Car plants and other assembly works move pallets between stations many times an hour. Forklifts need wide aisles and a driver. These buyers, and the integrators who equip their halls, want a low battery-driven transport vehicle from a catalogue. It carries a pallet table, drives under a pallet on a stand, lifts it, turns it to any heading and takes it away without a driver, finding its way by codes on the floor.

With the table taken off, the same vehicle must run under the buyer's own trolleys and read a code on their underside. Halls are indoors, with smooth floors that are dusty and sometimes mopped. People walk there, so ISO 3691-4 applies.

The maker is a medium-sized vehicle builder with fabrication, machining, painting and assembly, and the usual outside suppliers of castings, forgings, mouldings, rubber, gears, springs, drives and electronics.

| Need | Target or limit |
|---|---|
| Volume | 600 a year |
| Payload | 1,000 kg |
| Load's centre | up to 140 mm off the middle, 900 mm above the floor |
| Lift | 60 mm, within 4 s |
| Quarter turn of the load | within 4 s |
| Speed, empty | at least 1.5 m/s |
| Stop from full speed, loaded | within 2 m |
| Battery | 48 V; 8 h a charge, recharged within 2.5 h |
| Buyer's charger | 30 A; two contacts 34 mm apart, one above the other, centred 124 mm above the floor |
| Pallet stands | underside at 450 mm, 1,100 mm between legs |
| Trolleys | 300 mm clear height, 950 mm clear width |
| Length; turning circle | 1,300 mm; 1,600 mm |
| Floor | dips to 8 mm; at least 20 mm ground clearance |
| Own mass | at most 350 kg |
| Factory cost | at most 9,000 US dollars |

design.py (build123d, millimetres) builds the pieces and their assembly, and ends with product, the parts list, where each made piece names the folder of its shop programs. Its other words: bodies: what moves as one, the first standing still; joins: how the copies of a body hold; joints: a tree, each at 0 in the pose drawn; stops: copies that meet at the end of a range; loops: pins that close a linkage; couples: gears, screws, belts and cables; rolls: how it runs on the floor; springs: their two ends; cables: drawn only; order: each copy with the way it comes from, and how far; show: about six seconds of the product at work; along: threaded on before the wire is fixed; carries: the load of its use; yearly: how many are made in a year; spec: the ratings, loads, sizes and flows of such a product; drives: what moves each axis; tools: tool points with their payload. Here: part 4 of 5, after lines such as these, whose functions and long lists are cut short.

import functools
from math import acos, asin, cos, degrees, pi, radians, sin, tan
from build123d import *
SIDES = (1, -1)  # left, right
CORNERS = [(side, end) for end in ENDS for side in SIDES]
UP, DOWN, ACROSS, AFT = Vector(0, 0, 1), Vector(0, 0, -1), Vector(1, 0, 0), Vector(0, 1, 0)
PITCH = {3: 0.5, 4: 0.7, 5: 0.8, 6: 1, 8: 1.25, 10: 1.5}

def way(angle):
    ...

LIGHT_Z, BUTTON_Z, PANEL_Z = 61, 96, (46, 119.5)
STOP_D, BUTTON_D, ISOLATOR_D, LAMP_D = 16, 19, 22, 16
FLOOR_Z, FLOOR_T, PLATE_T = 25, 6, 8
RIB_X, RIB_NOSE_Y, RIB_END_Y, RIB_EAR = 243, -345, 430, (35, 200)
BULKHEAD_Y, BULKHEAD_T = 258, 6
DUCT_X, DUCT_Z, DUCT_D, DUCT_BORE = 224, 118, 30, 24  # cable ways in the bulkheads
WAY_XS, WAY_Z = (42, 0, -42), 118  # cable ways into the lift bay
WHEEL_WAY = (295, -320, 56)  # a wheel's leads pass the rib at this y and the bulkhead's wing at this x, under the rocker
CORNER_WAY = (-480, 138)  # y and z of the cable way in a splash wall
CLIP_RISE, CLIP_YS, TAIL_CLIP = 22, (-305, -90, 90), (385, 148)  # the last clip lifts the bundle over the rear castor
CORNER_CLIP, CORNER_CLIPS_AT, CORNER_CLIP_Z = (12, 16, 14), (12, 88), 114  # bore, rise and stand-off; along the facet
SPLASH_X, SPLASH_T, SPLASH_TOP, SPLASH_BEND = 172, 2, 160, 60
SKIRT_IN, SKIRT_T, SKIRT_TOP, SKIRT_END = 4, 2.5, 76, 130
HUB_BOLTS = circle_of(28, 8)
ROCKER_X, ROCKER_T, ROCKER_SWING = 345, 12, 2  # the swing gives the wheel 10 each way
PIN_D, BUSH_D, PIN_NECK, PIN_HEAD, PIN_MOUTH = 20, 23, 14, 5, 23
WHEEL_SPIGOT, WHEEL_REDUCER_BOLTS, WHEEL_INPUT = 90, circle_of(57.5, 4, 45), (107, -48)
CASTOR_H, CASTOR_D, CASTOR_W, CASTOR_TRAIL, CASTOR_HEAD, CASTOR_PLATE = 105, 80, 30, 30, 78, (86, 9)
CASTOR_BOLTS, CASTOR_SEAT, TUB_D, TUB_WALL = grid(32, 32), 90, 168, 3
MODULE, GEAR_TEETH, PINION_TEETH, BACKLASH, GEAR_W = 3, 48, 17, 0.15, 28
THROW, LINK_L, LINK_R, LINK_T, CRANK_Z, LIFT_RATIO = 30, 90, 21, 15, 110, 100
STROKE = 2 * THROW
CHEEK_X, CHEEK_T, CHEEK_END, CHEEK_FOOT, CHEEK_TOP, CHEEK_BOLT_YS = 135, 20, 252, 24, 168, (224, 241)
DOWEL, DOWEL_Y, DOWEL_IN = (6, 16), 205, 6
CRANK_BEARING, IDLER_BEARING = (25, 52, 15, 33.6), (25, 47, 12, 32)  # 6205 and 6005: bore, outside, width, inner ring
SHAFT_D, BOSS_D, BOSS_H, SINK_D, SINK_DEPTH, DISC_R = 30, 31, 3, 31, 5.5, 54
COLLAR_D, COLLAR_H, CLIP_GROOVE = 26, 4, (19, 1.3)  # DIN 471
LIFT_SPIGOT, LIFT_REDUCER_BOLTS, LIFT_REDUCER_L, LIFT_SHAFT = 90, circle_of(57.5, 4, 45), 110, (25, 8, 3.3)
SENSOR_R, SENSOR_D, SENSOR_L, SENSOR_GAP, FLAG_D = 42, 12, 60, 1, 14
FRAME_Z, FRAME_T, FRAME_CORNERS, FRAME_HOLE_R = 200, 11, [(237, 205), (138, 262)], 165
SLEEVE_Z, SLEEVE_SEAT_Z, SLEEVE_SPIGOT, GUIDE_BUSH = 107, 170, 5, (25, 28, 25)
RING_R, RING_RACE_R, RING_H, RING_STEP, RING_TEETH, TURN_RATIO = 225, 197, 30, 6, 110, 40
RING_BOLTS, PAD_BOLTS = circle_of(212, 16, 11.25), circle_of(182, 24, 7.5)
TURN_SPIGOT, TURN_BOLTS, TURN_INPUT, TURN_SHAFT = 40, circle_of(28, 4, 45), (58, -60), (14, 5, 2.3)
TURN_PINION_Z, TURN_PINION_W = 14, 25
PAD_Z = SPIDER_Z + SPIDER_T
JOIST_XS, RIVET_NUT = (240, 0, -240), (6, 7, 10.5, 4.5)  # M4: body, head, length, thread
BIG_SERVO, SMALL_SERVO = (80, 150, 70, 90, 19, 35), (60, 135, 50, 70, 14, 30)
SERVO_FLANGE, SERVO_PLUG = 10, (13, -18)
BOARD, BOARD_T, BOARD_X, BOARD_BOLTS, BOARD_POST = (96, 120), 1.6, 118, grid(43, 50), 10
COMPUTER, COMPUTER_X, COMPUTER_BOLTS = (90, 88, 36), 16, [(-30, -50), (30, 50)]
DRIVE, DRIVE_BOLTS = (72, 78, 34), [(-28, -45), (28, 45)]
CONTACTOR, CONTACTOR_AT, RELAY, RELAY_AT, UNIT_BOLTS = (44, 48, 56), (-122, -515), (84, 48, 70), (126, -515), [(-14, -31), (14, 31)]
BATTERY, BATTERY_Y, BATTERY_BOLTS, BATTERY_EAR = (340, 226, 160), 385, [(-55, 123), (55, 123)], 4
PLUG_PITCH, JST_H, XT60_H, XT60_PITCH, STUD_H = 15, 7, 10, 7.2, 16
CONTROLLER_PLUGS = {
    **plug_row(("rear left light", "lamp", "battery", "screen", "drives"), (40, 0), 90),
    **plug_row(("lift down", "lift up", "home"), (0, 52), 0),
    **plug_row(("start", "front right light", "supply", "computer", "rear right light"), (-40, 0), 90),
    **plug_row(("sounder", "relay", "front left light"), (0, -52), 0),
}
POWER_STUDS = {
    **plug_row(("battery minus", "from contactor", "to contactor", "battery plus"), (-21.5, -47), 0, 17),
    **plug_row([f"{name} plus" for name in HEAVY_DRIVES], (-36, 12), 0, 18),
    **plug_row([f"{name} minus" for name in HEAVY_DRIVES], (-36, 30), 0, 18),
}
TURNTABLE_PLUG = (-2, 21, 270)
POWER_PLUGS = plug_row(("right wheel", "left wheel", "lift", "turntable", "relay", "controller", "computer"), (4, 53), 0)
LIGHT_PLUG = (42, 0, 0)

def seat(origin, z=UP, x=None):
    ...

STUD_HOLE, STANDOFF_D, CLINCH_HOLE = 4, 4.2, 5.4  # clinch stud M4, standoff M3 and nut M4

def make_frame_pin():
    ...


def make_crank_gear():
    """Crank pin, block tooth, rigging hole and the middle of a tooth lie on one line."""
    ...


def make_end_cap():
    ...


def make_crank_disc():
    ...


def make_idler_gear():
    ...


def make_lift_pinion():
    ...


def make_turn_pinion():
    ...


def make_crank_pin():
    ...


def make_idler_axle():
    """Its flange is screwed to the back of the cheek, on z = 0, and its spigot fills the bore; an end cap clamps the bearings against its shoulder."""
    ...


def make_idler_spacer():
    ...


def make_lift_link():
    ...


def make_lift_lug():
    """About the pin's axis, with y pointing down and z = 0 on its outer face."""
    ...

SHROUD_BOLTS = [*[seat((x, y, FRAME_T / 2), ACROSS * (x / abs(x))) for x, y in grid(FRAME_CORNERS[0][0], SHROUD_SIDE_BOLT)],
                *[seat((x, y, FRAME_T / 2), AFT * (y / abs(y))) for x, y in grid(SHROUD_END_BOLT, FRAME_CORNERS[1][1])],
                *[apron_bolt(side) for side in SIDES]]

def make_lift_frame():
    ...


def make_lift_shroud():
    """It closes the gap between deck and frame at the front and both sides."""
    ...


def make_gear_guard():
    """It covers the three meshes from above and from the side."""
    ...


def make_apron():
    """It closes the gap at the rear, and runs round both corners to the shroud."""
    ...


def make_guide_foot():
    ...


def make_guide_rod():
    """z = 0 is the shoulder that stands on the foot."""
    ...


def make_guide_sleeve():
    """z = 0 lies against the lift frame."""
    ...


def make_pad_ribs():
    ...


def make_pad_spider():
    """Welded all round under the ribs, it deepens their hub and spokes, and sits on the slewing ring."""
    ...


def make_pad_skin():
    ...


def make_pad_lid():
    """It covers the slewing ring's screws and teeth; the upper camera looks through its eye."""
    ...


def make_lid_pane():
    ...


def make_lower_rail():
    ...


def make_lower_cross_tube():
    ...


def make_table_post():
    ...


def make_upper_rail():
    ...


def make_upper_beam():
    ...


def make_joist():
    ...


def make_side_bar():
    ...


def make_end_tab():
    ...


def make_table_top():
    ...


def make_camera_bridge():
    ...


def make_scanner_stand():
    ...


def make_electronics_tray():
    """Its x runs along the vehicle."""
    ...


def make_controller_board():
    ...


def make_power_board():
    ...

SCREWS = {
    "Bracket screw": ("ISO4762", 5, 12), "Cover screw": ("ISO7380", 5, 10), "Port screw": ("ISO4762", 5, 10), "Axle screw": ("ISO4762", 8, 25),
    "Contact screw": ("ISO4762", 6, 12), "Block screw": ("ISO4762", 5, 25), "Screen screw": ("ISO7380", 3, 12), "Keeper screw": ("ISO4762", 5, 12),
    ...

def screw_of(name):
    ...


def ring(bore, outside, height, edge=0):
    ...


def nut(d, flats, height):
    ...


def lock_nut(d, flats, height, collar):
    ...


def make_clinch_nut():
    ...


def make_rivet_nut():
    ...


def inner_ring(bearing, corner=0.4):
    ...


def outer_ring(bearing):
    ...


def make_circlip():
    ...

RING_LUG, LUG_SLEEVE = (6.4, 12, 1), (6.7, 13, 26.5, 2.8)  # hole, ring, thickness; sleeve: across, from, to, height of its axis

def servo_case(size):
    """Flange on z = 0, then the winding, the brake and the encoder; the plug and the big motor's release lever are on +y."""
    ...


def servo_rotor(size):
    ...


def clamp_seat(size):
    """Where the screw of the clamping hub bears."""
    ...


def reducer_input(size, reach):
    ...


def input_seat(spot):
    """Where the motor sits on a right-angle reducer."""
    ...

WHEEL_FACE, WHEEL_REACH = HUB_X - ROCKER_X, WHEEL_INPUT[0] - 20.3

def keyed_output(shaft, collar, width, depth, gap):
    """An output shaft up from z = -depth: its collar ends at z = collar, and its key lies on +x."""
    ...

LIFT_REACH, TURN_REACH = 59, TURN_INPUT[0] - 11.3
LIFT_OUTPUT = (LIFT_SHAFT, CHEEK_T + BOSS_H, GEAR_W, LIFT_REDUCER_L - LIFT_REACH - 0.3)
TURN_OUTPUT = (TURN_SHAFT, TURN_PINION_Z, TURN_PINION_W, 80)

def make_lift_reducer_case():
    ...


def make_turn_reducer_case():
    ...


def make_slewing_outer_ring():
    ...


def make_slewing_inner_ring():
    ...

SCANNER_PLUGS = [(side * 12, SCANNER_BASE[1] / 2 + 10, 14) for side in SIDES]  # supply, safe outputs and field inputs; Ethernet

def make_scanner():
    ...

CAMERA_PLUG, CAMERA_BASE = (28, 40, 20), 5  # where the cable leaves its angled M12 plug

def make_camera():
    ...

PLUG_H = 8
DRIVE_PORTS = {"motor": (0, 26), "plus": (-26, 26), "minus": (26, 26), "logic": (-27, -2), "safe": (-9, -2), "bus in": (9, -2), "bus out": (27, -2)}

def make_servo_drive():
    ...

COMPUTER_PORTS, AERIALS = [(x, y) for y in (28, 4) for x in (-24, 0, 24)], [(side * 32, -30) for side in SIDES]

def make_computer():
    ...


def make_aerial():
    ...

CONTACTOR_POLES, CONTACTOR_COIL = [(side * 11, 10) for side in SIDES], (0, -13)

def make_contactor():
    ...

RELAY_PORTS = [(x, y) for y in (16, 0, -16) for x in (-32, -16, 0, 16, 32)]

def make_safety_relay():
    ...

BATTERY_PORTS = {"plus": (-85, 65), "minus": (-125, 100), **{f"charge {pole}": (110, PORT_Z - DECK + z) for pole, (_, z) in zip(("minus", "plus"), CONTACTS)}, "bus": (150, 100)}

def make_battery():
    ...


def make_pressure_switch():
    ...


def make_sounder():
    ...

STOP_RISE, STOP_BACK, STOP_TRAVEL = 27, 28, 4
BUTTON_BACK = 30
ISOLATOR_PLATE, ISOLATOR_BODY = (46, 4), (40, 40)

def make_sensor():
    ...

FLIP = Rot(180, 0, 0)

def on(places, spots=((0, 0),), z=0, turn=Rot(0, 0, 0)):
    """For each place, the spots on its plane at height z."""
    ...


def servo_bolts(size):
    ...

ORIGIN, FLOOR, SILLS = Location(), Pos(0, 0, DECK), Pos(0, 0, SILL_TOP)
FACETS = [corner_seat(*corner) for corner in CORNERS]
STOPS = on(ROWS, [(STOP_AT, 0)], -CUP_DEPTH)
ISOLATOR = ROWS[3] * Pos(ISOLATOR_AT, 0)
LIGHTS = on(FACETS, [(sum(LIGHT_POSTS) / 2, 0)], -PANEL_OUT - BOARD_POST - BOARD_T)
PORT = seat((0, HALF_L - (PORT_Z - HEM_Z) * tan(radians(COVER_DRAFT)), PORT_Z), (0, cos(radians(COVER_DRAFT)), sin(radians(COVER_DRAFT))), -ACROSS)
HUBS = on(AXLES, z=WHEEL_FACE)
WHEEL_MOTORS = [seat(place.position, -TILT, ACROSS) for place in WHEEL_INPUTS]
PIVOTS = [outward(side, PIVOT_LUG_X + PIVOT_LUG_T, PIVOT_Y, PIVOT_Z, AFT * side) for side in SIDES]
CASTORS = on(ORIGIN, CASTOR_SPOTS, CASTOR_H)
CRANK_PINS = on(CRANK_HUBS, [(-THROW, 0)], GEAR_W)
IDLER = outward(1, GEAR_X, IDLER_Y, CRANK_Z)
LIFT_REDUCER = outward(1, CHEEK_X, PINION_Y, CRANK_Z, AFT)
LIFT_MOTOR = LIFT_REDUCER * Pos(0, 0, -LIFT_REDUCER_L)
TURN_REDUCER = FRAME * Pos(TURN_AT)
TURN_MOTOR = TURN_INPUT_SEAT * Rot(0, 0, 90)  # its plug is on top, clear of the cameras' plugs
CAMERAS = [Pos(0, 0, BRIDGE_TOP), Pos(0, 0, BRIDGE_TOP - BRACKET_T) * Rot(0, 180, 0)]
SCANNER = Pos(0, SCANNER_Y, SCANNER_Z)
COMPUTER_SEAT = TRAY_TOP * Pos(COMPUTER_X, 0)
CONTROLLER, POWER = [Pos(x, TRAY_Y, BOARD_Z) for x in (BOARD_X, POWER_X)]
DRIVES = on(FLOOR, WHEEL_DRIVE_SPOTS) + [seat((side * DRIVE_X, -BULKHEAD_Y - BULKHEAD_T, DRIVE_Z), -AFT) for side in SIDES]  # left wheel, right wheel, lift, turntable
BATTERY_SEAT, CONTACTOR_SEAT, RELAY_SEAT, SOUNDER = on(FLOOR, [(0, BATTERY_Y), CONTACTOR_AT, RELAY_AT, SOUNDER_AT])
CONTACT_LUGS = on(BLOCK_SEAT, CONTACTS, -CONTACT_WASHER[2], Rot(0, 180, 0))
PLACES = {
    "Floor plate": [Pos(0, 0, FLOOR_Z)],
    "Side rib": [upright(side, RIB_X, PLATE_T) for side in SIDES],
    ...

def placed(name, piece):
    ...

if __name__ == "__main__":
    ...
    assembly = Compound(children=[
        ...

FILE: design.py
        *placed("Crank bearing outer ring", outer_ring(CRANK_BEARING)),  # Crank bearing outer ring
        *placed("Crank gear", make_crank_gear()),  # Crank gear
        *placed("Crank disc", make_crank_disc()),  # Crank disc
        *placed("End cap", make_end_cap()),  # End cap
        *placed("End screw", screw_of("End screw")),  # End screw
        *placed("Crank pin", make_crank_pin()),  # Crank pin
        *placed("Lift link", make_lift_link()),  # Lift link
        *placed("Link bush", ring(PIN_D, BUSH_D, LINK_T, 0.3)),  # Link bush
        *placed("Circlip", make_circlip()),  # Circlip
        *placed("Idler axle", make_idler_axle()),  # Idler axle
        *placed("Axle screw", screw_of("Axle screw")),  # Axle screw
        *placed("Idler gear", make_idler_gear()),  # Idler gear
        *placed("Idler spacer", make_idler_spacer()),  # Idler spacer
        *placed("Idler bearing inner ring", inner_ring(IDLER_BEARING)),  # Idler bearing inner ring
        *placed("Idler bearing outer ring", outer_ring(IDLER_BEARING)),  # Idler bearing outer ring
        *placed("Lift reducer", make_lift_reducer_case()),  # Lift reducer
        *placed("Lift reducer input", reducer_input(BIG_SERVO, LIFT_REACH)),  # Lift reducer input
        *placed("Lift reducer output", keyed_output(*LIFT_OUTPUT, 0)),  # Lift reducer output
        *placed("Lift reducer screw", screw_of("Lift reducer screw")),  # Lift reducer screw
        *placed("Lift pinion", make_lift_pinion()),  # Lift pinion
        *placed("Sensor", make_sensor()),  # Sensor
        *placed("Sensor nut", nut(SENSOR_D, 18, 6)),  # Sensor nut
        *placed("Gear guard", make_gear_guard()),  # Gear guard
        *placed("Guide foot", make_guide_foot()),  # Guide foot
        *placed("Guide rod", make_guide_rod()),  # Guide rod
        *placed("Guide screw", screw_of("Guide screw")),  # Guide screw
        *placed("Guide sleeve", make_guide_sleeve()),  # Guide sleeve
        *placed("Guide bush", ring(*GUIDE_BUSH, 0.3)),  # Guide bush
        *placed("Lift frame", make_lift_frame()),  # Lift frame
        *placed("Apron", make_apron()),  # Apron
        *placed("Lift shroud", make_lift_shroud()),  # Lift shroud
        *placed("Shroud screw", screw_of("Shroud screw")),  # Shroud screw
        *placed("Lift lug", make_lift_lug()),  # Lift lug
        *placed("Lug screw", screw_of("Lug screw")),  # Lug screw
        *placed("Frame pin", make_frame_pin()),  # Frame pin
        *placed("Turn reducer", make_turn_reducer_case()),  # Turn reducer
        *placed("Turn reducer input", reducer_input(SMALL_SERVO, TURN_REACH)),  # Turn reducer input
        *placed("Turn reducer output", keyed_output(*TURN_OUTPUT, 0)),  # Turn reducer output
        *placed("Turn reducer screw", screw_of("Turn reducer screw")),  # Turn reducer screw
        *placed("Turn motor", servo_case(SMALL_SERVO)),  # Turn motor
        *placed("Turn rotor", servo_rotor(SMALL_SERVO)),  # Turn rotor
        *placed("Turn pinion", make_turn_pinion()),  # Turn pinion
        *placed("Pinion washer", ring(5.3, 20, 1.5)),  # Pinion washer
        *placed("Pinion screw", screw_of("Pinion screw")),  # Pinion screw
        *placed("Slewing outer ring", make_slewing_outer_ring()),  # Slewing outer ring
        *placed("Slewing inner ring", make_slewing_inner_ring()),  # Slewing inner ring
        *placed("Ring screw", screw_of("Ring screw")),  # Ring screw
        *placed("Pad spider", make_pad_spider()),  # Pad spider
        *placed("Pad ribs", make_pad_ribs()),  # Pad ribs
        *placed("Pad skin", make_pad_skin()),  # Pad skin
        *placed("Pad screw", screw_of("Pad screw")),  # Pad screw
        *placed("Pad lid", make_pad_lid()),  # Pad lid
        *placed("Lid pane", make_lid_pane()),  # Lid pane
        *placed("Lid screw", screw_of("Lid screw")),  # Lid screw
        *placed("Lower rail", make_lower_rail()),  # Lower rail
        *placed("Lower cross tube", make_lower_cross_tube()),  # Lower cross tube
        *placed("Table post", make_table_post()),  # Table post
        *placed("Upper rail", make_upper_rail()),  # Upper rail
        *placed("Upper beam", make_upper_beam()),  # Upper beam
        *placed("Joist", make_joist()),  # Joist
        *placed("Side bar", make_side_bar()),  # Side bar
        *placed("End tab", make_end_tab()),  # End tab
        *placed("Table bolt", screw_of("Table bolt")),  # Table bolt
        *placed("Rivet nut", make_rivet_nut()),  # Rivet nut
        *placed("Table top", make_table_top()),  # Table top
        *placed("Top screw", screw_of("Top screw")),  # Top screw

        *placed("Camera bridge", make_camera_bridge()),  # Camera bridge
        *placed("Camera", make_camera()),  # Camera
        *placed("Scanner stand", make_scanner_stand()),  # Scanner stand
        *placed("Scanner", make_scanner()),  # Scanner
        *placed("Scanner screw", screw_of("Scanner screw")),  # Scanner screw
        *placed("Stand screw", screw_of("Stand screw")),  # Stand screw
        *placed("Electronics tray", make_electronics_tray()),  # Electronics tray
        *placed("Standoff", ring(3, STANDOFF_D, BOARD_POST)),  # Standoff
        *placed("Board screw", screw_of("Board screw")),  # Board screw
        *placed("Controller board", make_controller_board()),  # Controller board
        *placed("Power board", make_power_board()),  # Power board
        *placed("Clinch nut", make_clinch_nut()),  # Clinch nut
        *placed("Computer", make_computer()),  # Computer
        *placed("Aerial", make_aerial()),  # Aerial
        *placed("Servo drive", make_servo_drive()),  # Servo drive
        *placed("Contactor", make_contactor()),  # Contactor
        *placed("Safety relay", make_safety_relay()),  # Safety relay
        *placed("Sounder", make_sounder()),  # Sounder
        *placed("Pressure switch", make_pressure_switch()),  # Pressure switch
        *placed("Camera screw", screw_of("Camera screw")),  # Camera screw
        *placed("Camera nut", lock_nut(4, 7, 3.2, 5)),  # Camera nut
        *placed("Drive screw", screw_of("Drive screw")),  # Drive screw
        *placed("Unit screw", screw_of("Unit screw")),  # Unit screw
        *placed("Battery", make_battery()),  # Battery
        *placed("Battery screw", screw_of("Battery screw")),  # Battery screw
    ])


# ---------------------------------------------------------------- product

def every(name):
    return [f"{name}-{k + 1}" for k in range(len(PLACES[name]))]


def some(name, start, count=1):
    return every(name)[start:start + count]


def share(k, parts, *names):
    """The k-th of so many equal shares of the copies of each piece."""
    return [copy for name in names for copy in some(name, k * len(PLACES[name]) // parts, len(PLACES[name]) // parts)]


def all_of(*names):
    return share(0, 1, *names)


def xyz(v):
    return [round(c, 4) for c in Vector(v)]


def axis_of(place):
    return Plane(place).z_dir


def made(name, material, finish):
    return {name: {"folder": name.lower().replace(" ", "_"), "material": material, "finish": finish}}


def standard(name, size, finish="blackened steel"):
    return {name: {"bought": size, "finish": finish}}


def unit(name, sold_as, material, finish, grams, threads=(), **more):
    return {name: {"bought": sold_as, "material": material, "finish": finish, "grams": grams, **({"threads": list(threads)} if threads else {}), **more}}


def tapped(d, depth, places, male=False, pitch=None):
    """Threads that run down from each place."""
    return [{"male": male, "d": d, "pitch": pitch or PITCH[d], "from": xyz(p.position), "to": xyz(p.position - axis_of(p) * depth)} for p in places]


def motor_threads(size, place):
    return tapped(5, 12, on(place, servo_bolts(size), turn=FLIP))


def clamp_thread(size):
    return tapped(4, 14, on(clamp_seat(size), z=-5.75))


S235, S355, ALLOY, CASE_STEEL = "mild steel S235", "structural steel S355", "alloy steel 42CrMo4", "case-hardening steel 16MnCr5"
BLACK, GREY, ORANGE, ZINC = "#1b1c1e paint", "#c3c8d2 paint", "#ff6a08 plastic", "zinc steel"
SERVO_750 = "servo motor 48 V 750 W, 2.4 N m, 3000 rpm, frame 80, with 24 V brake of 3.2 N m, its hand release lever, and multi-turn absolute encoder"
SERVO_400 = "servo motor 48 V 400 W, 1.27 N m, 3000 rpm, frame 60, with 24 V brake of 1.3 N m and multi-turn absolute encoder"
WHEEL_REDUCER = "right-angle planetary reducer 16:1, size 90, 130 N m, flange output on taper bearings, 8 kN radial"
LIFT_GEARBOX = "three-stage planetary reducer 100:1, size 100, 230 N m, 370 N m peak, keyed shaft 25 on taper bearings, 10 kN radial"
TURN_GEARBOX = "right-angle planetary reducer 40:1, size 60, 40 N m, keyed shaft 14"
SLEWING_RING = "four-point ball slewing ring 450 x 36, inside teeth module 3 x 110, with lip seals"
CASTOR = "twin-wheel swivel castor for AGVs, top plate 86 x 86 tapped M8, 80 x 30 cast polyurethane, 30 mm trail, 700 kg at 4 km/h, 600 kg at 7 km/h"
STOP_BUTTON = "emergency stop switch for a 16 mm hole, red mushroom 30 mm, twist release, 2 NC, with plug"
ISOLATOR_SWITCH = "rotary battery isolator 60 V 125 A, 1-pole, plate 46 x 46"
PUSH_BUTTON = "metal push button for a 19 mm hole, momentary, 24 V 2 A, with plug"
SPLASH_WALLS = ("Left splash wall", "Right splash wall")
BARREL = lambda d: tapped(d, 16, [ORIGIN], True, 1)
NUT_THREAD = lambda d, height: tapped(d, height, [FLIP], False, 1)

PIECES = {name: entry for piece in [
    *[made(name, S355, BLACK) for name in ("Floor plate", "Side rib", "Front bulkhead", "Rear bulkhead", "Pivot lug", "Castor seat", "Lift sill", "Lift frame", "Pad ribs", "Pad spider")],
    *[made(name, S355, BLACK) for name in ("Rocker cheek", "Pivot tube", "Castor arm", "Castor web", "Rocker gusset")],
    *[made(name, S235, BLACK) for name in ("Skirt", "Castor tub", *SPLASH_WALLS, "Front post", "Rear post", "Pad skin")],
    *[made(name, S355, BLACK) for name in ("Front left panel", "Front right panel", "Rear left panel", "Rear right panel")],
    *[made(name, S235, GREY) for name in ("Lower rail", "Lower cross tube", "Table post", "Upper rail", "Upper beam", "Joist", "Side bar", "End tab")],
    *[made(name, S235, ZINC) for name in ("Seam bracket", "Keeper", "Spring cap")],
    *[made(name, S355, ZINC) for name in ("Port bracket", "Gear guard")],
    *[made(name, "free-cutting steel 11SMnPb30", ZINC) for name in ("Spring peg", "Guide foot", "Guide sleeve", "End cap", "Cover bobbin")],
    *[made(name, "steel C45", "blackened steel") for name in ("Lift link", "Lift lug", "Crank disc")],
    *[made(name, CASE_STEEL, "ground steel") for name in ("Crank gear", "Idler gear", "Lift pinion", "Turn pinion", "Crank pin", "Pivot pin", "Frame pin")],
    *[made(name, "aluminium 6061-T6", "aluminium") for name in ("Gear cheek", "Sensor cheek")],
    *[made(name, "aluminium 5052-H32", "aluminium") for name in ("Camera bridge", "Electronics tray", "Apron")],
    *[made(name, "ABS", ORANGE) for name in ("Front cover", "Rear cover", "Charging funnel")],
    *[made(name, "FR4", "green") for name in ("Controller board", "Power board", "Light board")],
    made("Table top", "aluminium 5052-H32", "#ecebe6 paint"),
    made("Pad lid", "aluminium 5052-H32", BLACK),
    made("Lift shroud", "aluminium 5052-H32", BLACK),
    made("Hatch collar", "ABS", "#202226 plastic"),
    made("Scanner stand", S235, "#e8c21a paint"),
    made("Light lens", "PC", "#1fe04a plastic"),
    made("Lid pane", "PC", "clear"),
    made("Floor pane", "PC", "clear"),
    made("Stop cup", "PC", "#f0cc1e plastic"),
    made("Contact block", "PA6", "black plastic"),
    made("Charging contact", "copper", "nickel"),
    *[made(name, ALLOY, "ground steel") for name in ("Crankshaft", "Idler axle")],
    made("Idler spacer", "free-cutting steel 11SMnPb30", "blackened steel"),
    made("Guide rod", "steel C45", "ground steel"),
    made("Rocker spring", "spring steel", "blackened steel"),
    made("Wheel hub", "cast iron", BLACK),
    made("Tread", "TPU", "#33363b plastic"),
    made("Wheel cap", "ABS", "#202226 plastic"),
    *[standard(name, f"{norm} M{d}x{length}" + " 10.9" * (name == "Pad screw"), {"Cap screw": ZINC, "Top screw": ZINC, "Cover screw": "#ff6a08 paint"}.get(name, "blackened steel")) for name, (norm, d, length) in SCREWS.items()],
    standard("Panel stud", "STUD M4x12", ZINC),
    standard("Dowel", "ISO2338 {}x{}".format(*DOWEL), "ground steel"),
    standard("Standoff", "STANDOFF M3x10", ZINC),
    standard("Clinch nut", "CLINCH M4", ZINC),
    standard("Panel nut", "ISO10511 M4", ZINC),
    standard("Camera nut", "ISO10511 M4", ZINC),
    standard("Screen nut", "ISO10511 M3", ZINC),
    standard("Sensor nut", "ISO4035 M12x1", ZINC),
    *[standard(f"{name} bearing {part} ring", f"BEARING {size}", "ground steel") for name, size in (("Crank", 6205), ("Idler", 6005)) for part in ("inner", "outer")],
    unit("Rivet nut", "blind rivet nut M4, reduced countersunk head, sheet 0.5-3, steel", "mild steel", ZINC, 1.1, tapped(4, RIVET_NUT[3], [Pos(0, 0, RIVET_NUT[3] - RIVET_NUT[2])])),
    unit("Contact washer", "large or penny washer ISO7093 M6, 18 x 1.6, brass", "brass", "brass", 3),
    unit("Ring lug", "insulated ring terminal M6, yellow, 4-6 mm2", "copper", "tin", 2.1),
    unit("Pinion washer", "mudguard washer M5, 20 x 1.5, zinc steel", "mild steel", ZINC, 3.5),
    unit("Circlip", "shaft circlip DIN 471 20 x 1.2, groove 19 x 1.3", "spring steel", "blackened spring steel", 1.3, flexible=True),
    *[unit(name, sold_as, "mild steel strip with sintered bronze and PTFE lining", "tin-plated steel", grams) for name, sold_as, grams in (
        ("Pivot bush", "flanged composite bush 20 x 23 x 21.5, flange 30", 20), ("Link bush", "wrapped composite bush 20 x 23 x 15", 11), ("Guide bush", "wrapped composite bush 25 x 28 x 25", 24))],
    *[unit(name, f"cable grommet for a 30 mm hole in {wall} mm plate, bore 24", "rubber EPDM", "black rubber", 5) for name, wall in (("Grommet", BULKHEAD_T), ("Rib grommet", PLATE_T), ("Wall grommet", SPLASH_T))],
    unit("Corner clip", "self-adhesive nylon cable clip, bore 12", "pa6", "black plastic", 2),
    unit("Cable clip", "nylon cable clamp, bore 24, 12 wide, M4", "pa6", "black plastic", 4),
    unit("Buffer", "rubber buffer 20 x 20, one stud M6, cut to 6", "rubber", "black rubber", 14, tapped(6, FLOOR_T, [ORIGIN], True)),
    unit("Servo motor", SERVO_750, "aluminium", "#26282c paint", 2600),
    unit("Servo rotor", SERVO_750, "steel", "bright steel", 700),
    unit("Turn motor", SERVO_400, "aluminium", "#26282c paint", 1350),
    unit("Turn rotor", SERVO_400, "steel", "bright steel", 350),
    unit("Wheel reducer", WHEEL_REDUCER, "aluminium", "#8d939b paint", 3300, tapped(8, 16, on(ORIGIN, WHEEL_REDUCER_BOLTS)) + motor_threads(BIG_SERVO, input_seat(WHEEL_INPUT))),
    unit("Wheel reducer input", WHEEL_REDUCER, "steel", "bright steel", 300, clamp_thread(BIG_SERVO)),
    unit("Wheel reducer output", WHEEL_REDUCER, "steel", "bright steel", 1600, tapped(8, 16, on(ORIGIN, HUB_BOLTS, WHEEL_FACE))),
    unit("Lift reducer", LIFT_GEARBOX, "steel", "#8d939b paint", 5400, tapped(8, 16, on(ORIGIN, LIFT_REDUCER_BOLTS)) + motor_threads(BIG_SERVO, Pos(0, 0, -LIFT_REDUCER_L))),
    unit("Lift reducer input", LIFT_GEARBOX, "steel", "bright steel", 220, clamp_thread(BIG_SERVO)),
    unit("Lift reducer output", LIFT_GEARBOX, "steel", "bright steel", 780, tapped(10, 18, [Pos(0, 0, CHEEK_T + BOSS_H + GEAR_W - 0.5)])),
    unit("Turn reducer", TURN_GEARBOX, "aluminium", "#8d939b paint", 1400, tapped(5, 13, on(ORIGIN, TURN_BOLTS)) + motor_threads(SMALL_SERVO, input_seat(TURN_INPUT))),
    unit("Turn reducer input", TURN_GEARBOX, "steel", "bright steel", 130, clamp_thread(SMALL_SERVO)),
    unit("Turn reducer output", TURN_GEARBOX, "steel", "bright steel", 370, tapped(5, 18, [Pos(0, 0, TURN_PINION_Z + TURN_PINION_W - 0.5)])),
    unit("Slewing outer ring", SLEWING_RING, "bearing steel", "ground steel", 8100),
    unit("Slewing inner ring", SLEWING_RING, "bearing steel", "ground steel", 8500, tapped(10, 22, on(ORIGIN, PAD_BOLTS, RING_STEP + RING_H))),
    unit("Castor plate", CASTOR, "steel", ZINC, 650, tapped(8, CASTOR_PLATE[1], on(ORIGIN, CASTOR_BOLTS))),
    unit("Castor fork", CASTOR, "steel", ZINC, 640),
    unit("Castor wheels", CASTOR, "polyurethane on steel", "#3a3c40 plastic", 950),
    unit("Bumper", "pneumatic safety edge 20 x 19, EPDM, self-adhesive, pre-charged, with end plugs and hose", "rubber EPDM", "#2b2b2d rubber", 420),
    unit("Pressure switch", "pressure monitor for a pre-charged safety edge, 24 V, two channels that open on a rise or a loss of pressure", "pa6", "grey plastic", 35),
    unit("Scanner", "safety laser scanner 24 V 4 W, 275 degrees, 3 m, switched fields, two safe outputs and Ethernet", "aluminium", "#17191d paint", 670),
    unit("Camera", "code reading camera with ring light, 24 V 3 W, Ethernet, with angled M12 plug", "aluminium", "#26282c paint", 150),
    unit("Servo drive", "regenerative servo drive 48 V, 20 A, 60 A peak, CANopen, with soft start, 24 V logic and brake supply, quick stop, encoder repeat, and two-channel safe torque off and brake release",
         "aluminium", "#33507a paint", 380),
    unit("Computer", "navigation computer 24 V 12 W with inertial unit and Wi-Fi", "aluminium", "#4a4e55 paint", 450, tapped(6.35, 6, on(ORIGIN, AERIALS, COMPUTER[2] + 6), True, 0.706)),
    unit("Aerial", "Wi-Fi stub antenna, SMA", "abs", "black plastic", 9, tapped(6.35, 6, [FLIP], False, 0.706)),
    unit("Contactor", "DC contactor 60 V 100 A, coil 24 V 3 W, with mirror contact", "pa6", "black plastic", 220),
    unit("Safety relay", "configurable safety controller 24 V 4 W, PL e, with two-channel inputs, pulse-tested and delayed outputs, contactor feedback and speed monitor for two encoders", "pa6", "#e8c21a plastic", 320),
    unit("Sounder", "panel sounder 24 V 1 W, 90 dB", "abs", "black plastic", 25),
    unit("Screen", "4.3 inch panel display 24 V 2 W, serial", "pc", "#14161a plastic", 180),
    unit("Battery", "lithium iron phosphate battery pack 48 V 50 Ah, 100 A, steel case, with BMS protection, thermistors, 100 A fuse and charge contactor", "steel", "#2f5e9e paint", 23000),
    unit("Sensor", "inductive sensor M12 x 1 x 60, 24 V PNP, 2 mm range", "nickel brass", "nickel", 30, tapped(SENSOR_D, SENSOR_L - 6, [ORIGIN], True, 1)),
    unit("Stop button", STOP_BUTTON, "pa6", "black plastic", 9, tapped(STOP_D, 9, [Pos(0, 0, -0.5)], True, 1)),
    unit("Stop button head", STOP_BUTTON, "pa6", "#e0281e plastic", 6),
    unit("Stop button nut", STOP_BUTTON, "pa6", "grey plastic", 1.5, NUT_THREAD(STOP_D, 4)),
    unit("Reset button", PUSH_BUTTON, "stainless steel 304", "stainless steel", 25, BARREL(BUTTON_D)),
    unit("Brake release button", PUSH_BUTTON + ", 2 NO, black", "aluminium", "#2a2c30 paint", 14, BARREL(BUTTON_D)),
    unit("Start button", PUSH_BUTTON + ", lit green 24 V", "stainless steel 304", "#5cf08a plastic", 25, BARREL(BUTTON_D)),
    unit("Button nut", "panel nut M19 x 1", "nickel brass", "nickel", 4, NUT_THREAD(BUTTON_D, 3)),
    unit("Charge lamp", "panel indicator lamp 16 mm, blue, 24 V 0.3 W", "nickel brass", "#d5dcff plastic", 16, BARREL(LAMP_D)),
    unit("Lamp nut", "panel nut M16 x 1", "nickel brass", "nickel", 3, NUT_THREAD(LAMP_D, 3)),
    unit("Isolator plate", ISOLATOR_SWITCH, "abs", "#f0cc1e plastic", 14, tapped(ISOLATOR_D, 12, [ORIGIN], True, 1.5)),
    unit("Isolator knob", ISOLATOR_SWITCH, "pa6", "#e0281e plastic", 10),
    unit("Isolator body", ISOLATOR_SWITCH, "pa6", "black plastic", 120, tapped(ISOLATOR_D, 12, [ORIGIN], False, 1.5)),
] for name, entry in piece.items()}

HANDS, PLACINGS = ("left", "right"), ("front left", "front right", "rear left", "rear right")
PANELS = [f"{corner.capitalize()} panel-1" for corner in PLACINGS]
TABLE_FRAME = ("Lower rail", "Lower cross tube", "Table post", "Upper rail", "Upper beam", "Joist", "Side bar", "End tab")


def crank_parts(k):
    return [*share(k, 2, "Crankshaft", "Crank bearing inner ring", "Crank gear", "Crank disc", "Crank pin"), *[c for name in ("End cap", "End screw", "Circlip") for c in some(name, 2 * k, 2)]]


BODIES = {
    "chassis": ["Floor plate-1"],
    **{f"{hand} rocker": [*share(k, 2, "Rocker cheek", "Pivot tube", "Castor arm", "Castor web", "Rocker gusset", "Spring cap", "Spring screw", "Front castor screw", "Pivot bush", "Wheel reducer", "Wheel reducer screw"),
                          *share(k, 4, "Spring peg", "Motor screw", "Castor plate"), *some("Servo motor", k)]
       for k, hand in enumerate(HANDS)},
    **{f"{hand} wheel": share(k, 2, "Wheel hub", "Tread", "Hub screw", "Wheel cap", "Cap screw", "Wheel reducer output") for k, hand in enumerate(HANDS)},
    **{f"{hand} rotor": some("Servo rotor", k) + some("Wheel reducer input", k) + some("Clamp screw", k) for k, hand in enumerate(HANDS)},
    **{f"{corner} fork": some("Castor fork", k) for k, corner in enumerate(PLACINGS)},
    **{f"{corner} castor": some("Castor wheels", k) for k, corner in enumerate(PLACINGS)},
    "front crank": crank_parts(0),
    "rear crank": crank_parts(1),
    "lift pinion": ["Lift pinion-1", "Lift reducer output-1", "End cap-5", "End screw-5"],
    "lift rotor": ["Servo rotor-3", "Lift reducer input-1", "Clamp screw-3"],
    "idler": all_of("Idler gear", "Idler bearing outer ring"),
    **{f"{corner} link": share(k, 4, "Lift link", "Link bush") for k, corner in enumerate(PLACINGS)},
    "lift frame": [*all_of("Lift frame", "Apron", "Lift shroud", "Shroud screw", "Lift lug", "Lug screw", "Frame pin", "Guide sleeve", "Guide bush"),
                   *all_of("Turn reducer", "Turn reducer screw", "Turn motor", "Slewing outer ring", "Ring screw"),
                   *share(1, 2, "Guide screw"), *share(3, 4, "Motor screw"), *some("Keeper", 2, 4), *some("Keeper screw", 4, 8), "Sensor-3", "Sensor nut-3"],
    "turn pinion": all_of("Turn pinion", "Turn reducer output", "Pinion washer", "Pinion screw"),
    "turn rotor": ["Turn rotor-1", "Turn reducer input-1", "Clamp screw-4"],
    "isolator": ["Isolator knob-1"],
    **{f"{corner} stop": some("Stop button head", k) for k, corner in enumerate(PLACINGS)},
    "turntable": all_of("Slewing inner ring", "Pad spider", "Pad ribs", "Pad skin", "Pad screw", "Pad lid", "Lid pane", "Lid screw", *TABLE_FRAME, "Rivet nut", "Table bolt", "Table top", "Top screw"),
}


def join(kind, firsts, seconds):
    """Each of the seconds to its share of the firsts."""
    return [[firsts[k * len(firsts) // len(seconds)], second, kind] for k, second in enumerate(seconds)]


JOINS = [
    # MAG fillet welds
    *join("weld", ["Floor plate-1"], all_of("Side rib", "Front bulkhead", "Rear bulkhead", "Pivot lug", "Castor tub", *SPLASH_WALLS, "Lift sill", "Skirt", "Front post", "Rear post")),
    *join("weld", ["Front bulkhead-1"], all_of("Side rib", "Pivot lug")),
    *join("weld", every("Side rib"), all_of(*SPLASH_WALLS)),
    *join("weld", ["Rear bulkhead-1"], every("Side rib")),
    *join("weld", every("Side rib") * 2, all_of("Castor tub", "Castor seat")),
    *join("weld", every("Castor tub"), every("Castor seat")),
    *join("weld", every("Rocker cheek"), every("Pivot tube")),
    *join("weld", every("Rocker cheek"), every("Castor arm")),
    *join("weld", every("Pivot tube") * 2, all_of("Castor arm", "Castor web")),
    *join("weld", every("Castor arm"), every("Castor web")),
    *join("weld", every("Rocker cheek"), every("Rocker gusset")),
    *join("weld", every("Pivot tube"), every("Rocker gusset")),
    *join("weld", ["Pad ribs-1"], all_of("Pad spider", "Pad skin")),
    *[weld for rail in every("Lower rail") for weld in join("weld", [rail], every("Lower cross tube"))],
    *[weld for beam in every("Upper beam") for weld in join("weld", [beam], all_of("Upper rail", "Joist"))],
    *join("weld", every("Lower rail") * 2, every("Table post")),
    *join("weld", every("Upper beam"), every("Table post")),
    *join("weld", every("Lower rail"), every("Side bar")),
    *join("weld", every("Lower cross tube"), every("End tab")),
    # Wrapped bushes are drawn as they sit in their H7 bores, without their oversize
    *join("press", every("Pivot tube"), every("Pivot bush")),
    *join("press", [*every("Spring cap"), "Floor plate-1", "Floor plate-1"], every("Spring peg")),
    *join("press", every("Lift sill"), every("Dowel")),
    *join("press", ["Gear cheek-1", "Sensor cheek-1"] * 2, every("Crank bearing outer ring")),
    *join("press", every("Crankshaft"), every("Crank bearing inner ring")),
    *join("press", ["Crank gear-1", "Crank disc-1", "Crank gear-2", "Crank disc-2"], every("Crank pin")),
    *join("press", ["Idler gear-1"], every("Idler bearing outer ring")),
    *join("press", every("Lift link"), every("Link bush")),
    *join("press", every("Guide foot"), every("Guide rod")),
    *join("press", every("Guide sleeve"), every("Guide bush")),
    *join("crimp", all_of("Upper rail", "Joist"), every("Rivet nut")),  # riveted; the collar that folds behind the wall is not drawn
    # Clinched; heads and knurls that sink into the sheet are not drawn
    *join("press", ["Electronics tray-1", "Scanner stand-1"], every("Clinch nut")),
    *join("press", PANELS, every("Panel stud")),
    *join("press", PANELS, every("Standoff")[:8]),
    *join("press", ["Electronics tray-1"], every("Standoff")[8:]),
    # Circlips, and the clamping hubs on the motors' shafts
    *join("snap", every("Crank pin"), every("Circlip")),
    *join("clamp", all_of("Wheel reducer input", "Lift reducer input", "Turn reducer input"), all_of("Servo rotor", "Turn rotor")),
    *join("overmould", every("Wheel hub"), every("Tread")),
    *join("glue", PANELS, every("Light lens")),
    *join("glue", PANELS, every("Stop cup")),
    *join("glue", PANELS[:2], every("Corner clip")),
    *join("glue", every("Skirt"), every("Bumper")),
    ["Rear cover-1", "Charging funnel-1", "glue"],
    ["Pad lid-1", "Lid pane-1", "glue"],
    ["Floor plate-1", "Floor pane-1", "glue"],
    ["Front cover-1", "Hatch collar-1", "glue"],
]


def hinge(name, parent, place, axis=None, **more):
    return {"name": name, "type": "hinge", "on": parent, "moves": name, "at": xyz(place.position), "axis": xyz(axis or axis_of(place)), **more}


JOINTS = [
    *[joint for k, hand in enumerate(HANDS) for joint in (
        hinge(f"{hand} rocker", "chassis", PIVOTS[k], ACROSS, range=[-ROCKER_SWING, ROCKER_SWING]),  # on a flat floor it stays level
        hinge(f"{hand} wheel", f"{hand} rocker", HUBS[k], ACROSS),
        hinge(f"{hand} rotor", f"{hand} rocker", WHEEL_MOTORS[k]))],
    *[joint for k, corner in enumerate(PLACINGS) for joint in (
        hinge(f"{corner} fork", f"{HANDS[k]} rocker" if k < 2 else "chassis", CASTORS[k]),
        hinge(f"{corner} castor", f"{corner} fork", PLACES["Castor wheels"][k]))],
    hinge("front crank", "chassis", PLACES["Crankshaft"][0], range=[0, 180]),
    hinge("rear crank", "chassis", PLACES["Crankshaft"][1]),
    hinge("lift pinion", "chassis", LIFT_REDUCER),
    hinge("lift rotor", "chassis", LIFT_MOTOR),
    hinge("idler", "chassis", IDLER),
    *[hinge(f"{corner} link", f"{corner.split()[0]} crank", CRANK_PINS[k] * Pos(0, 0, COLLAR_H + LINK_T / 2), ACROSS) for k, corner in enumerate(PLACINGS)],
    {"name": "lift", "type": "slide", "on": "chassis", "moves": "lift frame", "at": [0, 0, FRAME_Z], "axis": [0, 0, 1], "range": [0, STROKE]},
    hinge("turntable", "lift frame", Pos(0, 0, PAD_Z)),
    hinge("turn pinion", "lift frame", TURN_REDUCER),
    hinge("turn rotor", "lift frame", TURN_MOTOR),
    hinge("isolator", "chassis", ISOLATOR, range=[0, 90], holds_by=["Isolator plate-1", "Isolator knob-1"]),
    *[{"name": f"{corner} stop", "type": "slide", "on": "chassis", "moves": f"{corner} stop", "at": xyz(STOPS[k].position), "axis": xyz(-axis_of(STOPS[k])), "range": [0, STOP_TRAVEL],
       "holds_by": share(k, 4, "Stop button", "Stop button head")} for k, corner in enumerate(PLACINGS)],
]


def couple(follows, drive, ratio, follower, driver, **more):
    return {"follows": follows, "drive": drive, "ratio": ratio, "between": [follower, driver], **more}


def put(copies, source=UP, travel=250, **more):
    return {"put": [copies] if isinstance(copies, str) else copies, "from": xyz(source), "travel": travel, **more}


def group(name, steps, *way_in):
    return [{"group": name, "steps": steps}, put(f"@{name}", *way_in)]


def motor_steps(motor, rotor, k, place):
    return [put([motor, rotor], -axis_of(place), 60), put(share(k, 4, "Motor screw"), -axis_of(place), 170), put(some("Clamp screw", k), axis_of(PLACES["Clamp screw"][k]), 70)]


def lift_motor_steps():
    """From above between the cheeks: its tail enters the sensor cheek's window before its shaft enters the reducer."""
    screws = [{"put": [screw], "path": [[-30, 0, 0], [0, 20 * aft, 0], [0, 0, 250]]} for screw, aft in zip(share(2, 4, "Motor screw"), (1, -1, -1, 1))]
    return [{"put": ["Servo motor-3", "Servo rotor-3"], "path": [[-38, 0, 0], [0, 62, 0], [32, 0, 0], [0, 0, 250]]}, *screws, put("Clamp screw-3", AFT, 70)]


def corner_steps(k):
    out = axis_of(FACETS[k])
    buttons = [["Reset button-1", "Brake release button-1"], ["Start button-1"], [], []][k]
    steps = [put(PANELS[k]), put(share(k, 4, "Panel stud") + some("Standoff", 2 * k, 2), out, 30), put(share(k, 4, "Light lens", "Stop cup"), out, 40),
             put(some("Light board", k), -out, 40), put(some("Board screw", 2 * k, 2), -out, 30),
             put(share(k, 4, "Stop button", "Stop button head"), out, 50), put(some("Stop button nut", k), -out, 40)]
    if buttons:
        steps += [put(buttons, out, 50), put(some("Button nut", 2 * k, len(buttons)), -out, 50), put(share(k, 2, "Corner clip"), -out, 30)]
    if k == 3:
        steps += [put(all_of("Isolator plate", "Isolator knob"), out, 30), put("Isolator body-1", -out, 30)]
    return [*group(f"{PLACINGS[k]} corner", steps, out, 80), put(share(k, 4, "Panel nut"), -out, 30)]


def rocker_steps(k):
    out = ACROSS * SIDES[k]
    steps = [put(some("Rocker cheek", k)), put(some("Pivot tube", k), -out, 30), put(share(k, 2, "Castor arm", "Rocker gusset"), -out, 30), put(some("Castor web", k), UP, 30),
             put(some("Pivot bush", 2 * k), -out, 30), put(some("Pivot bush", 2 * k + 1), out, 30),
             put(share(k, 2, "Wheel reducer", "Wheel reducer input", "Wheel reducer output"), -out, 60), put(share(k, 2, "Wheel reducer screw"), out, 50),
             *motor_steps(f"Servo motor-{k + 1}", f"Servo rotor-{k + 1}", k, WHEEL_MOTORS[k])]
    return [*group(f"{HANDS[k]} rocker", steps), put(some("Pivot pin", k), out, 190), put(some("Keeper", k), UP, 40), put(share(k, 6, "Keeper screw"), out, 60),
            put(some("Rocker spring", k), UP, 120), *group(f"{HANDS[k]} spring cap", [put(some("Spring cap", k)), put(some("Spring peg", k), DOWN, 20)], UP, 40), put(share(k, 2, "Spring screw"), UP, 60),
            put(some("Seam bracket", k)), put(share(k, 2, "Bracket screw"), out, 180),
            *group(f"{HANDS[k]} wheel", [put(some("Wheel hub", k)), {"put": some("Tread", k), "in_place": "poured"}], out, 90),
            put(share(k, 2, "Hub screw"), out, 60), put(some("Wheel cap", k), out, 30), put(some("Cap screw", k), out, 30)]


def crank_steps(k):
    out, hub = ACROSS * CORNERS[k][0], f"Crank {('gear', 'disc')[k % 2]}-{k // 2 + 1}"
    return [*group(f"{PLACINGS[k]} crank", [put(hub), put(some("Crank pin", k), out, 40)], out, 50), put(some("End cap", k), out, 30), put(some("End screw", k), out, 40)]


def link_steps(k):
    out = ACROSS * CORNERS[k][0]
    return [*group(f"{PLACINGS[k]} link", [put(some("Lift link", k)), put(share(k, 4, "Link bush"), out, 30)], out, 40), put(some("Circlip", k), out, 20)]


def bearing(name, k):
    return share(k, len(PLACES[f"{name} bearing inner ring"]), f"{name} bearing inner ring", f"{name} bearing outer ring")


LIFT_STEPS = [
    put("Gear cheek-1"), put("Idler axle-1", -ACROSS, 60), put(every("Axle screw"), -ACROSS, 40),
    put(all_of("Lift reducer", "Lift reducer input", "Lift reducer output"), -ACROSS, 70), put(every("Lift reducer screw"), ACROSS, 40),
    *[put(bearing("Crank", k), ACROSS, 30) for k in (0, 2)], put(every("Crankshaft"), -ACROSS, 60), put("Sensor cheek-1", -ACROSS, 60), *[put(bearing("Crank", k), -ACROSS, 60) for k in (1, 3)],
    put(some("Sensor", 0, 2), -ACROSS, 90), put(some("Sensor nut", 0, 2), ACROSS, 50),
    *[step for k in range(4) for step in crank_steps(k)],
    # Timing: two 8 mm rigging pins lock both crank gears to the cheek while idler and pinion go in, and are drawn before the links go on.
    # One tooth wrong puts a rigging hole 6.5 mm off
    *group("idler", [put("Idler gear-1"), put(bearing("Idler", 0), -ACROSS, 30), put("Idler spacer-1", ACROSS, 30), put(bearing("Idler", 1), ACROSS, 30)], ACROSS, 50),
    put("End cap-10", ACROSS, 20), put("End screw-10", ACROSS, 40),
    put("Lift pinion-1", ACROSS, 50), put("End cap-5", ACROSS, 20), put("End screw-5", ACROSS, 40),
    *[step for k in range(4) for step in link_steps(k)],
]
FRAME_STEPS = [
    put("Lift frame-1"),
    *[step for k in range(4) for step in group(f"{PLACINGS[k]} sleeve", [put(some("Guide sleeve", k)), put(some("Guide bush", 2 * k), DOWN, 40), put(some("Guide bush", 2 * k + 1), UP, 80)], DOWN, 30)],
    put(share(1, 2, "Guide screw"), DOWN, 110), put(every("Lift lug"), DOWN, 30), put(every("Lug screw"), UP, 40),
    *group("turning drive", [put(all_of("Turn reducer", "Turn reducer input", "Turn reducer output")), *motor_steps("Turn motor-1", "Turn rotor-1", 3, TURN_MOTOR)], DOWN, 60),
    put(every("Turn reducer screw"), UP, 50), put("Turn pinion-1", UP, 40), put("Pinion washer-1", UP, 20), put("Pinion screw-1", UP, 30),
    put("Sensor-3", DOWN, 60), put("Sensor nut-3", DOWN, 50),
    put(all_of("Slewing outer ring", "Slewing inner ring"), UP, 50), put(every("Ring screw"), UP, 50),
]
TABLE_STEPS = [
    put(every("Lower rail")), put(every("Lower cross tube"), UP, 60), put(all_of("Side bar", "End tab"), UP, 60), put(every("Table post"), UP, 30),
    put(every("Upper beam"), UP, 30), put(every("Upper rail"), UP, 60), put(every("Joist"), UP, 60), put(every("Rivet nut"), UP, 30),
]
# Screws get medium thread locker, or a nylon patch where they pass through plastic.
# The pad's screws are class 10.9, tightened crosswise to 55 N m (30 kN); the idler axle's are 8.8, at 22 N m.
# The cranks' splines get anti-fretting paste, and their end screws are tightened to 46 N m (25 kN).
# Dowels place the cheeks, pilots the guides and the slewing ring: nothing is set by hand but the sensors, by their thread and nut.
# Service needs no power and no lift. A cover slides off endwise after its two nose screws (the front one after the scanner's two), and with the port's
# bracket off the battery comes out at the rear. The lift motor comes out upward, once table top, pad lid and camera bridge are off.
ORDER = [
    put("Floor plate-1"), put("Front bulkhead-1"), put(every("Castor tub")), put(every("Castor seat")), put(all_of("Side rib", "Pivot lug")), put("Rear bulkhead-1"),
    put(all_of("Lift sill", "Front post", "Rear post")), put(every("Skirt")), put(all_of(*SPLASH_WALLS)), put(all_of("Dowel", "Floor pane")),
    put(some("Spring peg", 2, 2) + every("Buffer")), put(some("Grommet", 2, 2), AFT, 30),
    *[put(share(k, 2, name), ACROSS * -side, 200) for k, side in enumerate(SIDES) for name in ("Cable clip", "Clip screw")],
    *[put(share(k, 2, "Rib grommet", "Wall grommet"), ACROSS * side, 30) for k, side in enumerate(SIDES)],
    *[step for k in range(4) for step in corner_steps(k)],
    put("Bumper-1", -AFT, 450), put("Bumper-2", AFT, 450),
    put(every("Servo drive")), put(share(0, 2, "Drive screw")), put(share(1, 2, "Drive screw"), -AFT, 60), put(some("Grommet", 0, 2) + some("Grommet", 4, 5), -AFT, 30),
    *group("lift gear", LIFT_STEPS), put(every("Cheek screw")), put("Gear guard-1"),
    *[step for k in range(4) for step in group(f"{PLACINGS[k]} guide", [put(some("Guide foot", k)), put(some("Guide rod", k), UP, 50)])], put(share(0, 2, "Guide screw")),
    put(some("Stand screw", 4, 2)),
    *group("lift frame", FRAME_STEPS), put(some("End cap", 5, 4), UP, 30), put(some("End screw", 5, 4), UP, 40),
    *[step for k, (side, _) in enumerate(CORNERS) for step in (put(some("Frame pin", k), ACROSS * side, 70), put(some("Keeper", k + 2), AFT * CORNERS[k][1], 50), put(share(k + 2, 6, "Keeper screw"), ACROSS * side, 40))],
    *lift_motor_steps(),
    *group("cameras", [put("Camera bridge-1"), put("Camera-1", UP, 20), put("Camera-2", DOWN, 120), put(every("Camera screw"), UP, 60), put(every("Camera nut"), DOWN, 120)]),
    put(some("Stand screw", 0, 4)), put(all_of("Lift shroud", "Apron"), UP, 80), *[put(screw, axis_of(place), 40) for screw, place in zip(every("Shroud screw"), SHROUD_BOLTS)],
    *rocker_steps(0), *rocker_steps(1), put(every("Cover bobbin"), UP, 20), put(share(0, 2, "Cover screw"), UP, 30),
    *[put(share(k, 4, "Castor plate", "Castor fork", "Castor wheels"), DOWN, 100) for k in range(4)], put(all_of("Front castor screw", "Rear castor screw"), UP, 110),
    {"group": "electronics", "steps": [put("Electronics tray-1"), put(every("Standoff")[8:] + share(0, 2, "Clinch nut"), DOWN, 30), put(all_of("Controller board", "Power board", "Computer"), UP, 30),
                                       put(every("Board screw")[8:] + some("Unit screw", 10, 2) + every("Aerial"), UP, 60)]},
    {"put": ["@electronics"], "path": [[0, -12, 0], [0, 0, 250]]},
    put(all_of("Contactor", "Safety relay", "Sounder", "Pressure switch")), put(some("Unit screw", 0, 10)),
    *group("scanner stand", [put("Scanner stand-1"), put(share(1, 2, "Clinch nut"), DOWN, 20)]), put(some("Stand screw", 6, 8)),
    *group("pad", [put("Pad ribs-1"), put("Pad spider-1", DOWN, 20), put("Pad skin-1", UP, 20)], UP, 50), put(every("Pad screw"), UP, 50),
    *group("lid", [put("Pad lid-1"), put("Lid pane-1", DOWN, 20)], UP, 20), put(every("Lid screw"), UP, 30),
    *group("table frame", TABLE_STEPS, UP, 50), put(every("Table bolt"), UP, 200), put("Table top-1", UP, 20), put(every("Top screw"), UP, 30),
    {"put": ["Battery-1"], "path": [[0, 10, 0], [0, 0, 48], [0, 390, 0]]}, put(every("Battery screw"), UP, 200),

    *group("port", [put("Port bracket-1"), put("Contact block-1", AFT, 20), put(every("Block screw") + every("Charging contact"), AFT, 40),
                    put(every("Contact washer"), -AFT, 20), put(every("Ring lug"), -AFT, 20), put(every("Contact screw"), -AFT, 40)]), put(every("Port screw")),
    *group("front cover", [put("Front cover-1"), put("Hatch collar-1", UP, 60)], -AFT, 650), put("Scanner-1", -AFT, 120), put(every("Scanner screw"), UP, 80),
    *group("rear cover", [put("Rear cover-1"), *group("funnel", [put("Charging funnel-1"), put("Charge lamp-1", axis_of(PORT), 50), put("Lamp nut-1", -axis_of(PORT), 50)], axis_of(PORT), 60),
                          put("Screen-1", UP, 40), put(every("Screen screw"), UP, 30), put(every("Screen nut"), DOWN, 30)], AFT, 650),
    put(share(1, 2, "Cover screw")),
]

# ---------------------------------------------------------------- harness

BEND = 3.2  # radius, in cable diameters
BUNDLE_R = 6.5  # cables lie so far from the middle of a grommet
RED, DARK, MOTOR_LEAD, SIGNAL, SAFETY, DATA = "#c02018 rubber", "black rubber", "#e0701c rubber", "grey rubber", "#d8b818 rubber", "#2a8a50 rubber"
MAIN, BRANCH, HYBRID, SMALL_HYBRID = 9, 6, 13, 11  # outside diameters: one core of 16 and of 6 mm2; motor cables with phases of 2.5 and 1.5 mm2
DRIVE_NAMES = ("left wheel", "right wheel", "lift", "turntable")


def port(place, point=(0, 0, 0), out=UP):
    """Where a cable leaves a unit, and which way."""
    return place * seat(point, out)


def cable(d, finish, start, end, out, *corners, rides="chassis"):
    """From port to port; out: how far it runs straight out of each, before and after its corners. Its last bend rides on the body named."""
    path = [start.position, start.position + axis_of(start) * out[0], *map(Vector, corners), end.position + axis_of(end) * out[1], end.position]
    through = [(path[0], axis_of(start))]
    for before, corner, after in zip(path, path[1:], path[2:]):
        come, go = (corner - before).normalized(), (after - corner).normalized()
        half = radians(come.get_angle(go) / 2)
        reach = max(BEND * d * tan(half), d)
        middle = corner + (go - come).normalized() * reach * tan(half / 2) if half > 0.01 else corner
        through += [(corner - come * reach, come), (middle, (come + go).normalized()), (corner + go * reach, go)]
    through.append((path[-1], -axis_of(end)))
    points = [["chassis" if k < len(through) - 4 else rides, xyz(point), xyz(heading)] for k, (point, heading) in enumerate(through)]
    return {"d": d, "finish": finish, "through": [p for p, q in zip(points, points[1:]) if (Vector(p[1]) - Vector(q[1])).length > 0.5] + points[-1:]}


def bundled(x, z, angle, ys, radius=BUNDLE_R):
    """Straight through a grommet, at an angle round its middle."""
    place = way(angle) * radius
    return [(x + place.X, y, z + place.Y) for y in ys]


def duct(side, angle, radius=4.5):
    """From the front bay to the rear one, through the grommets and clips along one rib; angle 0 lies toward the rib."""
    low, high = bundled(DUCT_X, DUCT_Z, angle, (CLIP_YS[0] - 25, BULKHEAD_Y + 22), radius), bundled(DUCT_X, TAIL_CLIP[1], angle, (TAIL_CLIP[0] - 60, TAIL_CLIP[0] + 30), radius)
    return [(side * x, y, z) for x, y, z in low + high]


def wheel_way(side, angle):
    """Through the grommets in a rib's nose and in the bulkhead's wing."""
    (x, y, z), place = WHEEL_WAY, way(angle) * BUNDLE_R
    return [(side * reach, y + place.X, z + place.Y) for reach in (RIB_X - 24, x - place.X)] + [(side * (x - place.X), -BULKHEAD_Y + 24, z + place.Y)]


def corner_way(side, angle):
    """Out through a splash wall's grommet."""
    return [(side * x, y, z) for y, x, z in bundled(*CORNER_WAY, angle, (SPLASH_X - 18, SPLASH_X + 20))]


def panel_way(k, angle):
    """Through the clips on a front corner panel, clear of the castor."""
    _, rise, off = CORNER_CLIP
    place = way(angle) * 3
    return [(FACETS[k] * Pos(s, SIDES[k] * (CORNER_CLIP_Z + rise + place.Y - LIGHT_Z), place.X - SKIRT_IN - off)).position for s in (CORNER_CLIPS_AT[0] - 16, CORNER_CLIPS_AT[1] + 21)]


def lift_way(angle):
    """Through the middle grommet of the front bulkhead."""
    return bundled(WAY_XS[1], WAY_Z, angle, (-BULKHEAD_Y - 22, -BULKHEAD_Y + 16))


def controller(name):
    return port(CONTROLLER, (*CONTROLLER_PLUGS[name][:2], BOARD_T + JST_H))


def power(name):
    return port(POWER, (*POWER_PLUGS[name][:2], BOARD_T + JST_H))


def stud(name):
    return port(POWER, (*POWER_STUDS[name][:2], BOARD_T + STUD_H))


def turntable_supply(pole):
    x, y, angle = TURNTABLE_PLUG
    return port(POWER, Vector(x, y, BOARD_T + XT60_H) + way(angle) * pole * XT60_PITCH / 2)


def battery(name):
    x, z = BATTERY_PORTS[name]
    return port(BATTERY_SEAT, (x, BATTERY[1] / 2 + PLUG_H, z), AFT)


def on_top(place, size, spot=(0, 0)):
    return port(place, (*spot, size[-1] + PLUG_H))


def drive(name, socket):
    return on_top(DRIVES[DRIVE_NAMES.index(name)], DRIVE, DRIVE_PORTS[socket])


def contactor(pole):
    return on_top(CONTACTOR_SEAT, CONTACTOR, CONTACTOR_POLES[pole])


def relay(k):
    return on_top(RELAY_SEAT, RELAY, RELAY_PORTS[k])


def computer(k):
    return on_top(COMPUTER_SEAT, COMPUTER, COMPUTER_PORTS[k])


def stop(k, block):
    return port(STOPS[k], (block * 3.5, 0, -STOP_BACK), DOWN)


def light(k):
    return port(LIGHTS[k], (*LIGHT_PLUG[:2], -JST_H), DOWN)


def button(place):
    return port(place, (0, 0, -BUTTON_BACK), DOWN)


def sensor(k):
    return port(PLACES["Sensor"][k], (0, 0, -SENSOR_L), DOWN)


def camera(k):
    return port(CAMERAS[k], CAMERA_PLUG, ACROSS)


def scanner(k):
    return port(SCANNER, SCANNER_PLUGS[k], AFT)


def motor(place, size):
    return port(place, (0, size[0] / 2 + SERVO_PLUG[0], SERVO_PLUG[1]))


def isolator(pole):
    return port(ISOLATOR, (pole * 10, ISOLATOR_BODY[0] / 2, 10 - ISOLATOR_BODY[1]), AFT)


def charge_lug(k):
    return port(CONTACT_LUGS[k], (LUG_SLEEVE[2], 0, LUG_SLEEVE[3]), ACROSS)


# Cables pass ribs, bulkheads and splash walls in grommets, and clips keep them 30 from the lift's gears.
# The other plugs, lugs and boots on the cables' ends, and the ties that bundle them, are not drawn
CABLES = [
    # 48 V: battery, isolator and contactor
    cable(MAIN, RED, battery("plus"), isolator(1), (26, 31), (-204, 546, 140)),
    cable(MAIN, RED, stud("battery plus"), isolator(-1), (20, 21), (-156, -379, 128), *duct(-1, 60, BUNDLE_R), (-264, 451, 155)),
    cable(MAIN, DARK, stud("battery minus"), battery("minus"), (29, 131), (-162, -374, 109), *duct(-1, 300, BUNDLE_R)),
    cable(MAIN, RED, stud("to contactor"), contactor(0), (47, 30)),
    cable(MAIN, RED, stud("from contactor"), contactor(1), (47, 30)),
    cable(BRANCH, DARK, charge_lug(0), battery("charge minus"), (9, 27)),
    cable(BRANCH, RED, charge_lug(1), battery("charge plus"), (9, 27)),
    # 48 V to the drives
    cable(BRANCH, RED, stud("left wheel plus"), drive("left wheel", "plus"), (28, 28), (-120, -315, 106), *wheel_way(1, 0)),
    cable(BRANCH, DARK, stud("left wheel minus"), drive("left wheel", "minus"), (17, 28), (-12, -357, 128), *wheel_way(1, 180)),
    cable(BRANCH, RED, stud("right wheel plus"), drive("right wheel", "plus"), (18, 18), (-159, -342, 98), *wheel_way(-1, 0), (-298, -177, 97)),
    cable(BRANCH, DARK, stud("right wheel minus"), drive("right wheel", "minus"), (14, 19), (-181, -351, 100), *wheel_way(-1, 180), (-296, -169, 93)),
    cable(BRANCH, RED, stud("lift plus"), drive("lift", "plus"), (16, 17), (-50, -354, 112), (47, -334, 106)),
    cable(BRANCH, DARK, stud("lift minus"), drive("lift", "minus"), (20, 13), (136, -330, 104)),
    cable(4, RED, turntable_supply(1), drive("turntable", "plus"), (7, 48)),
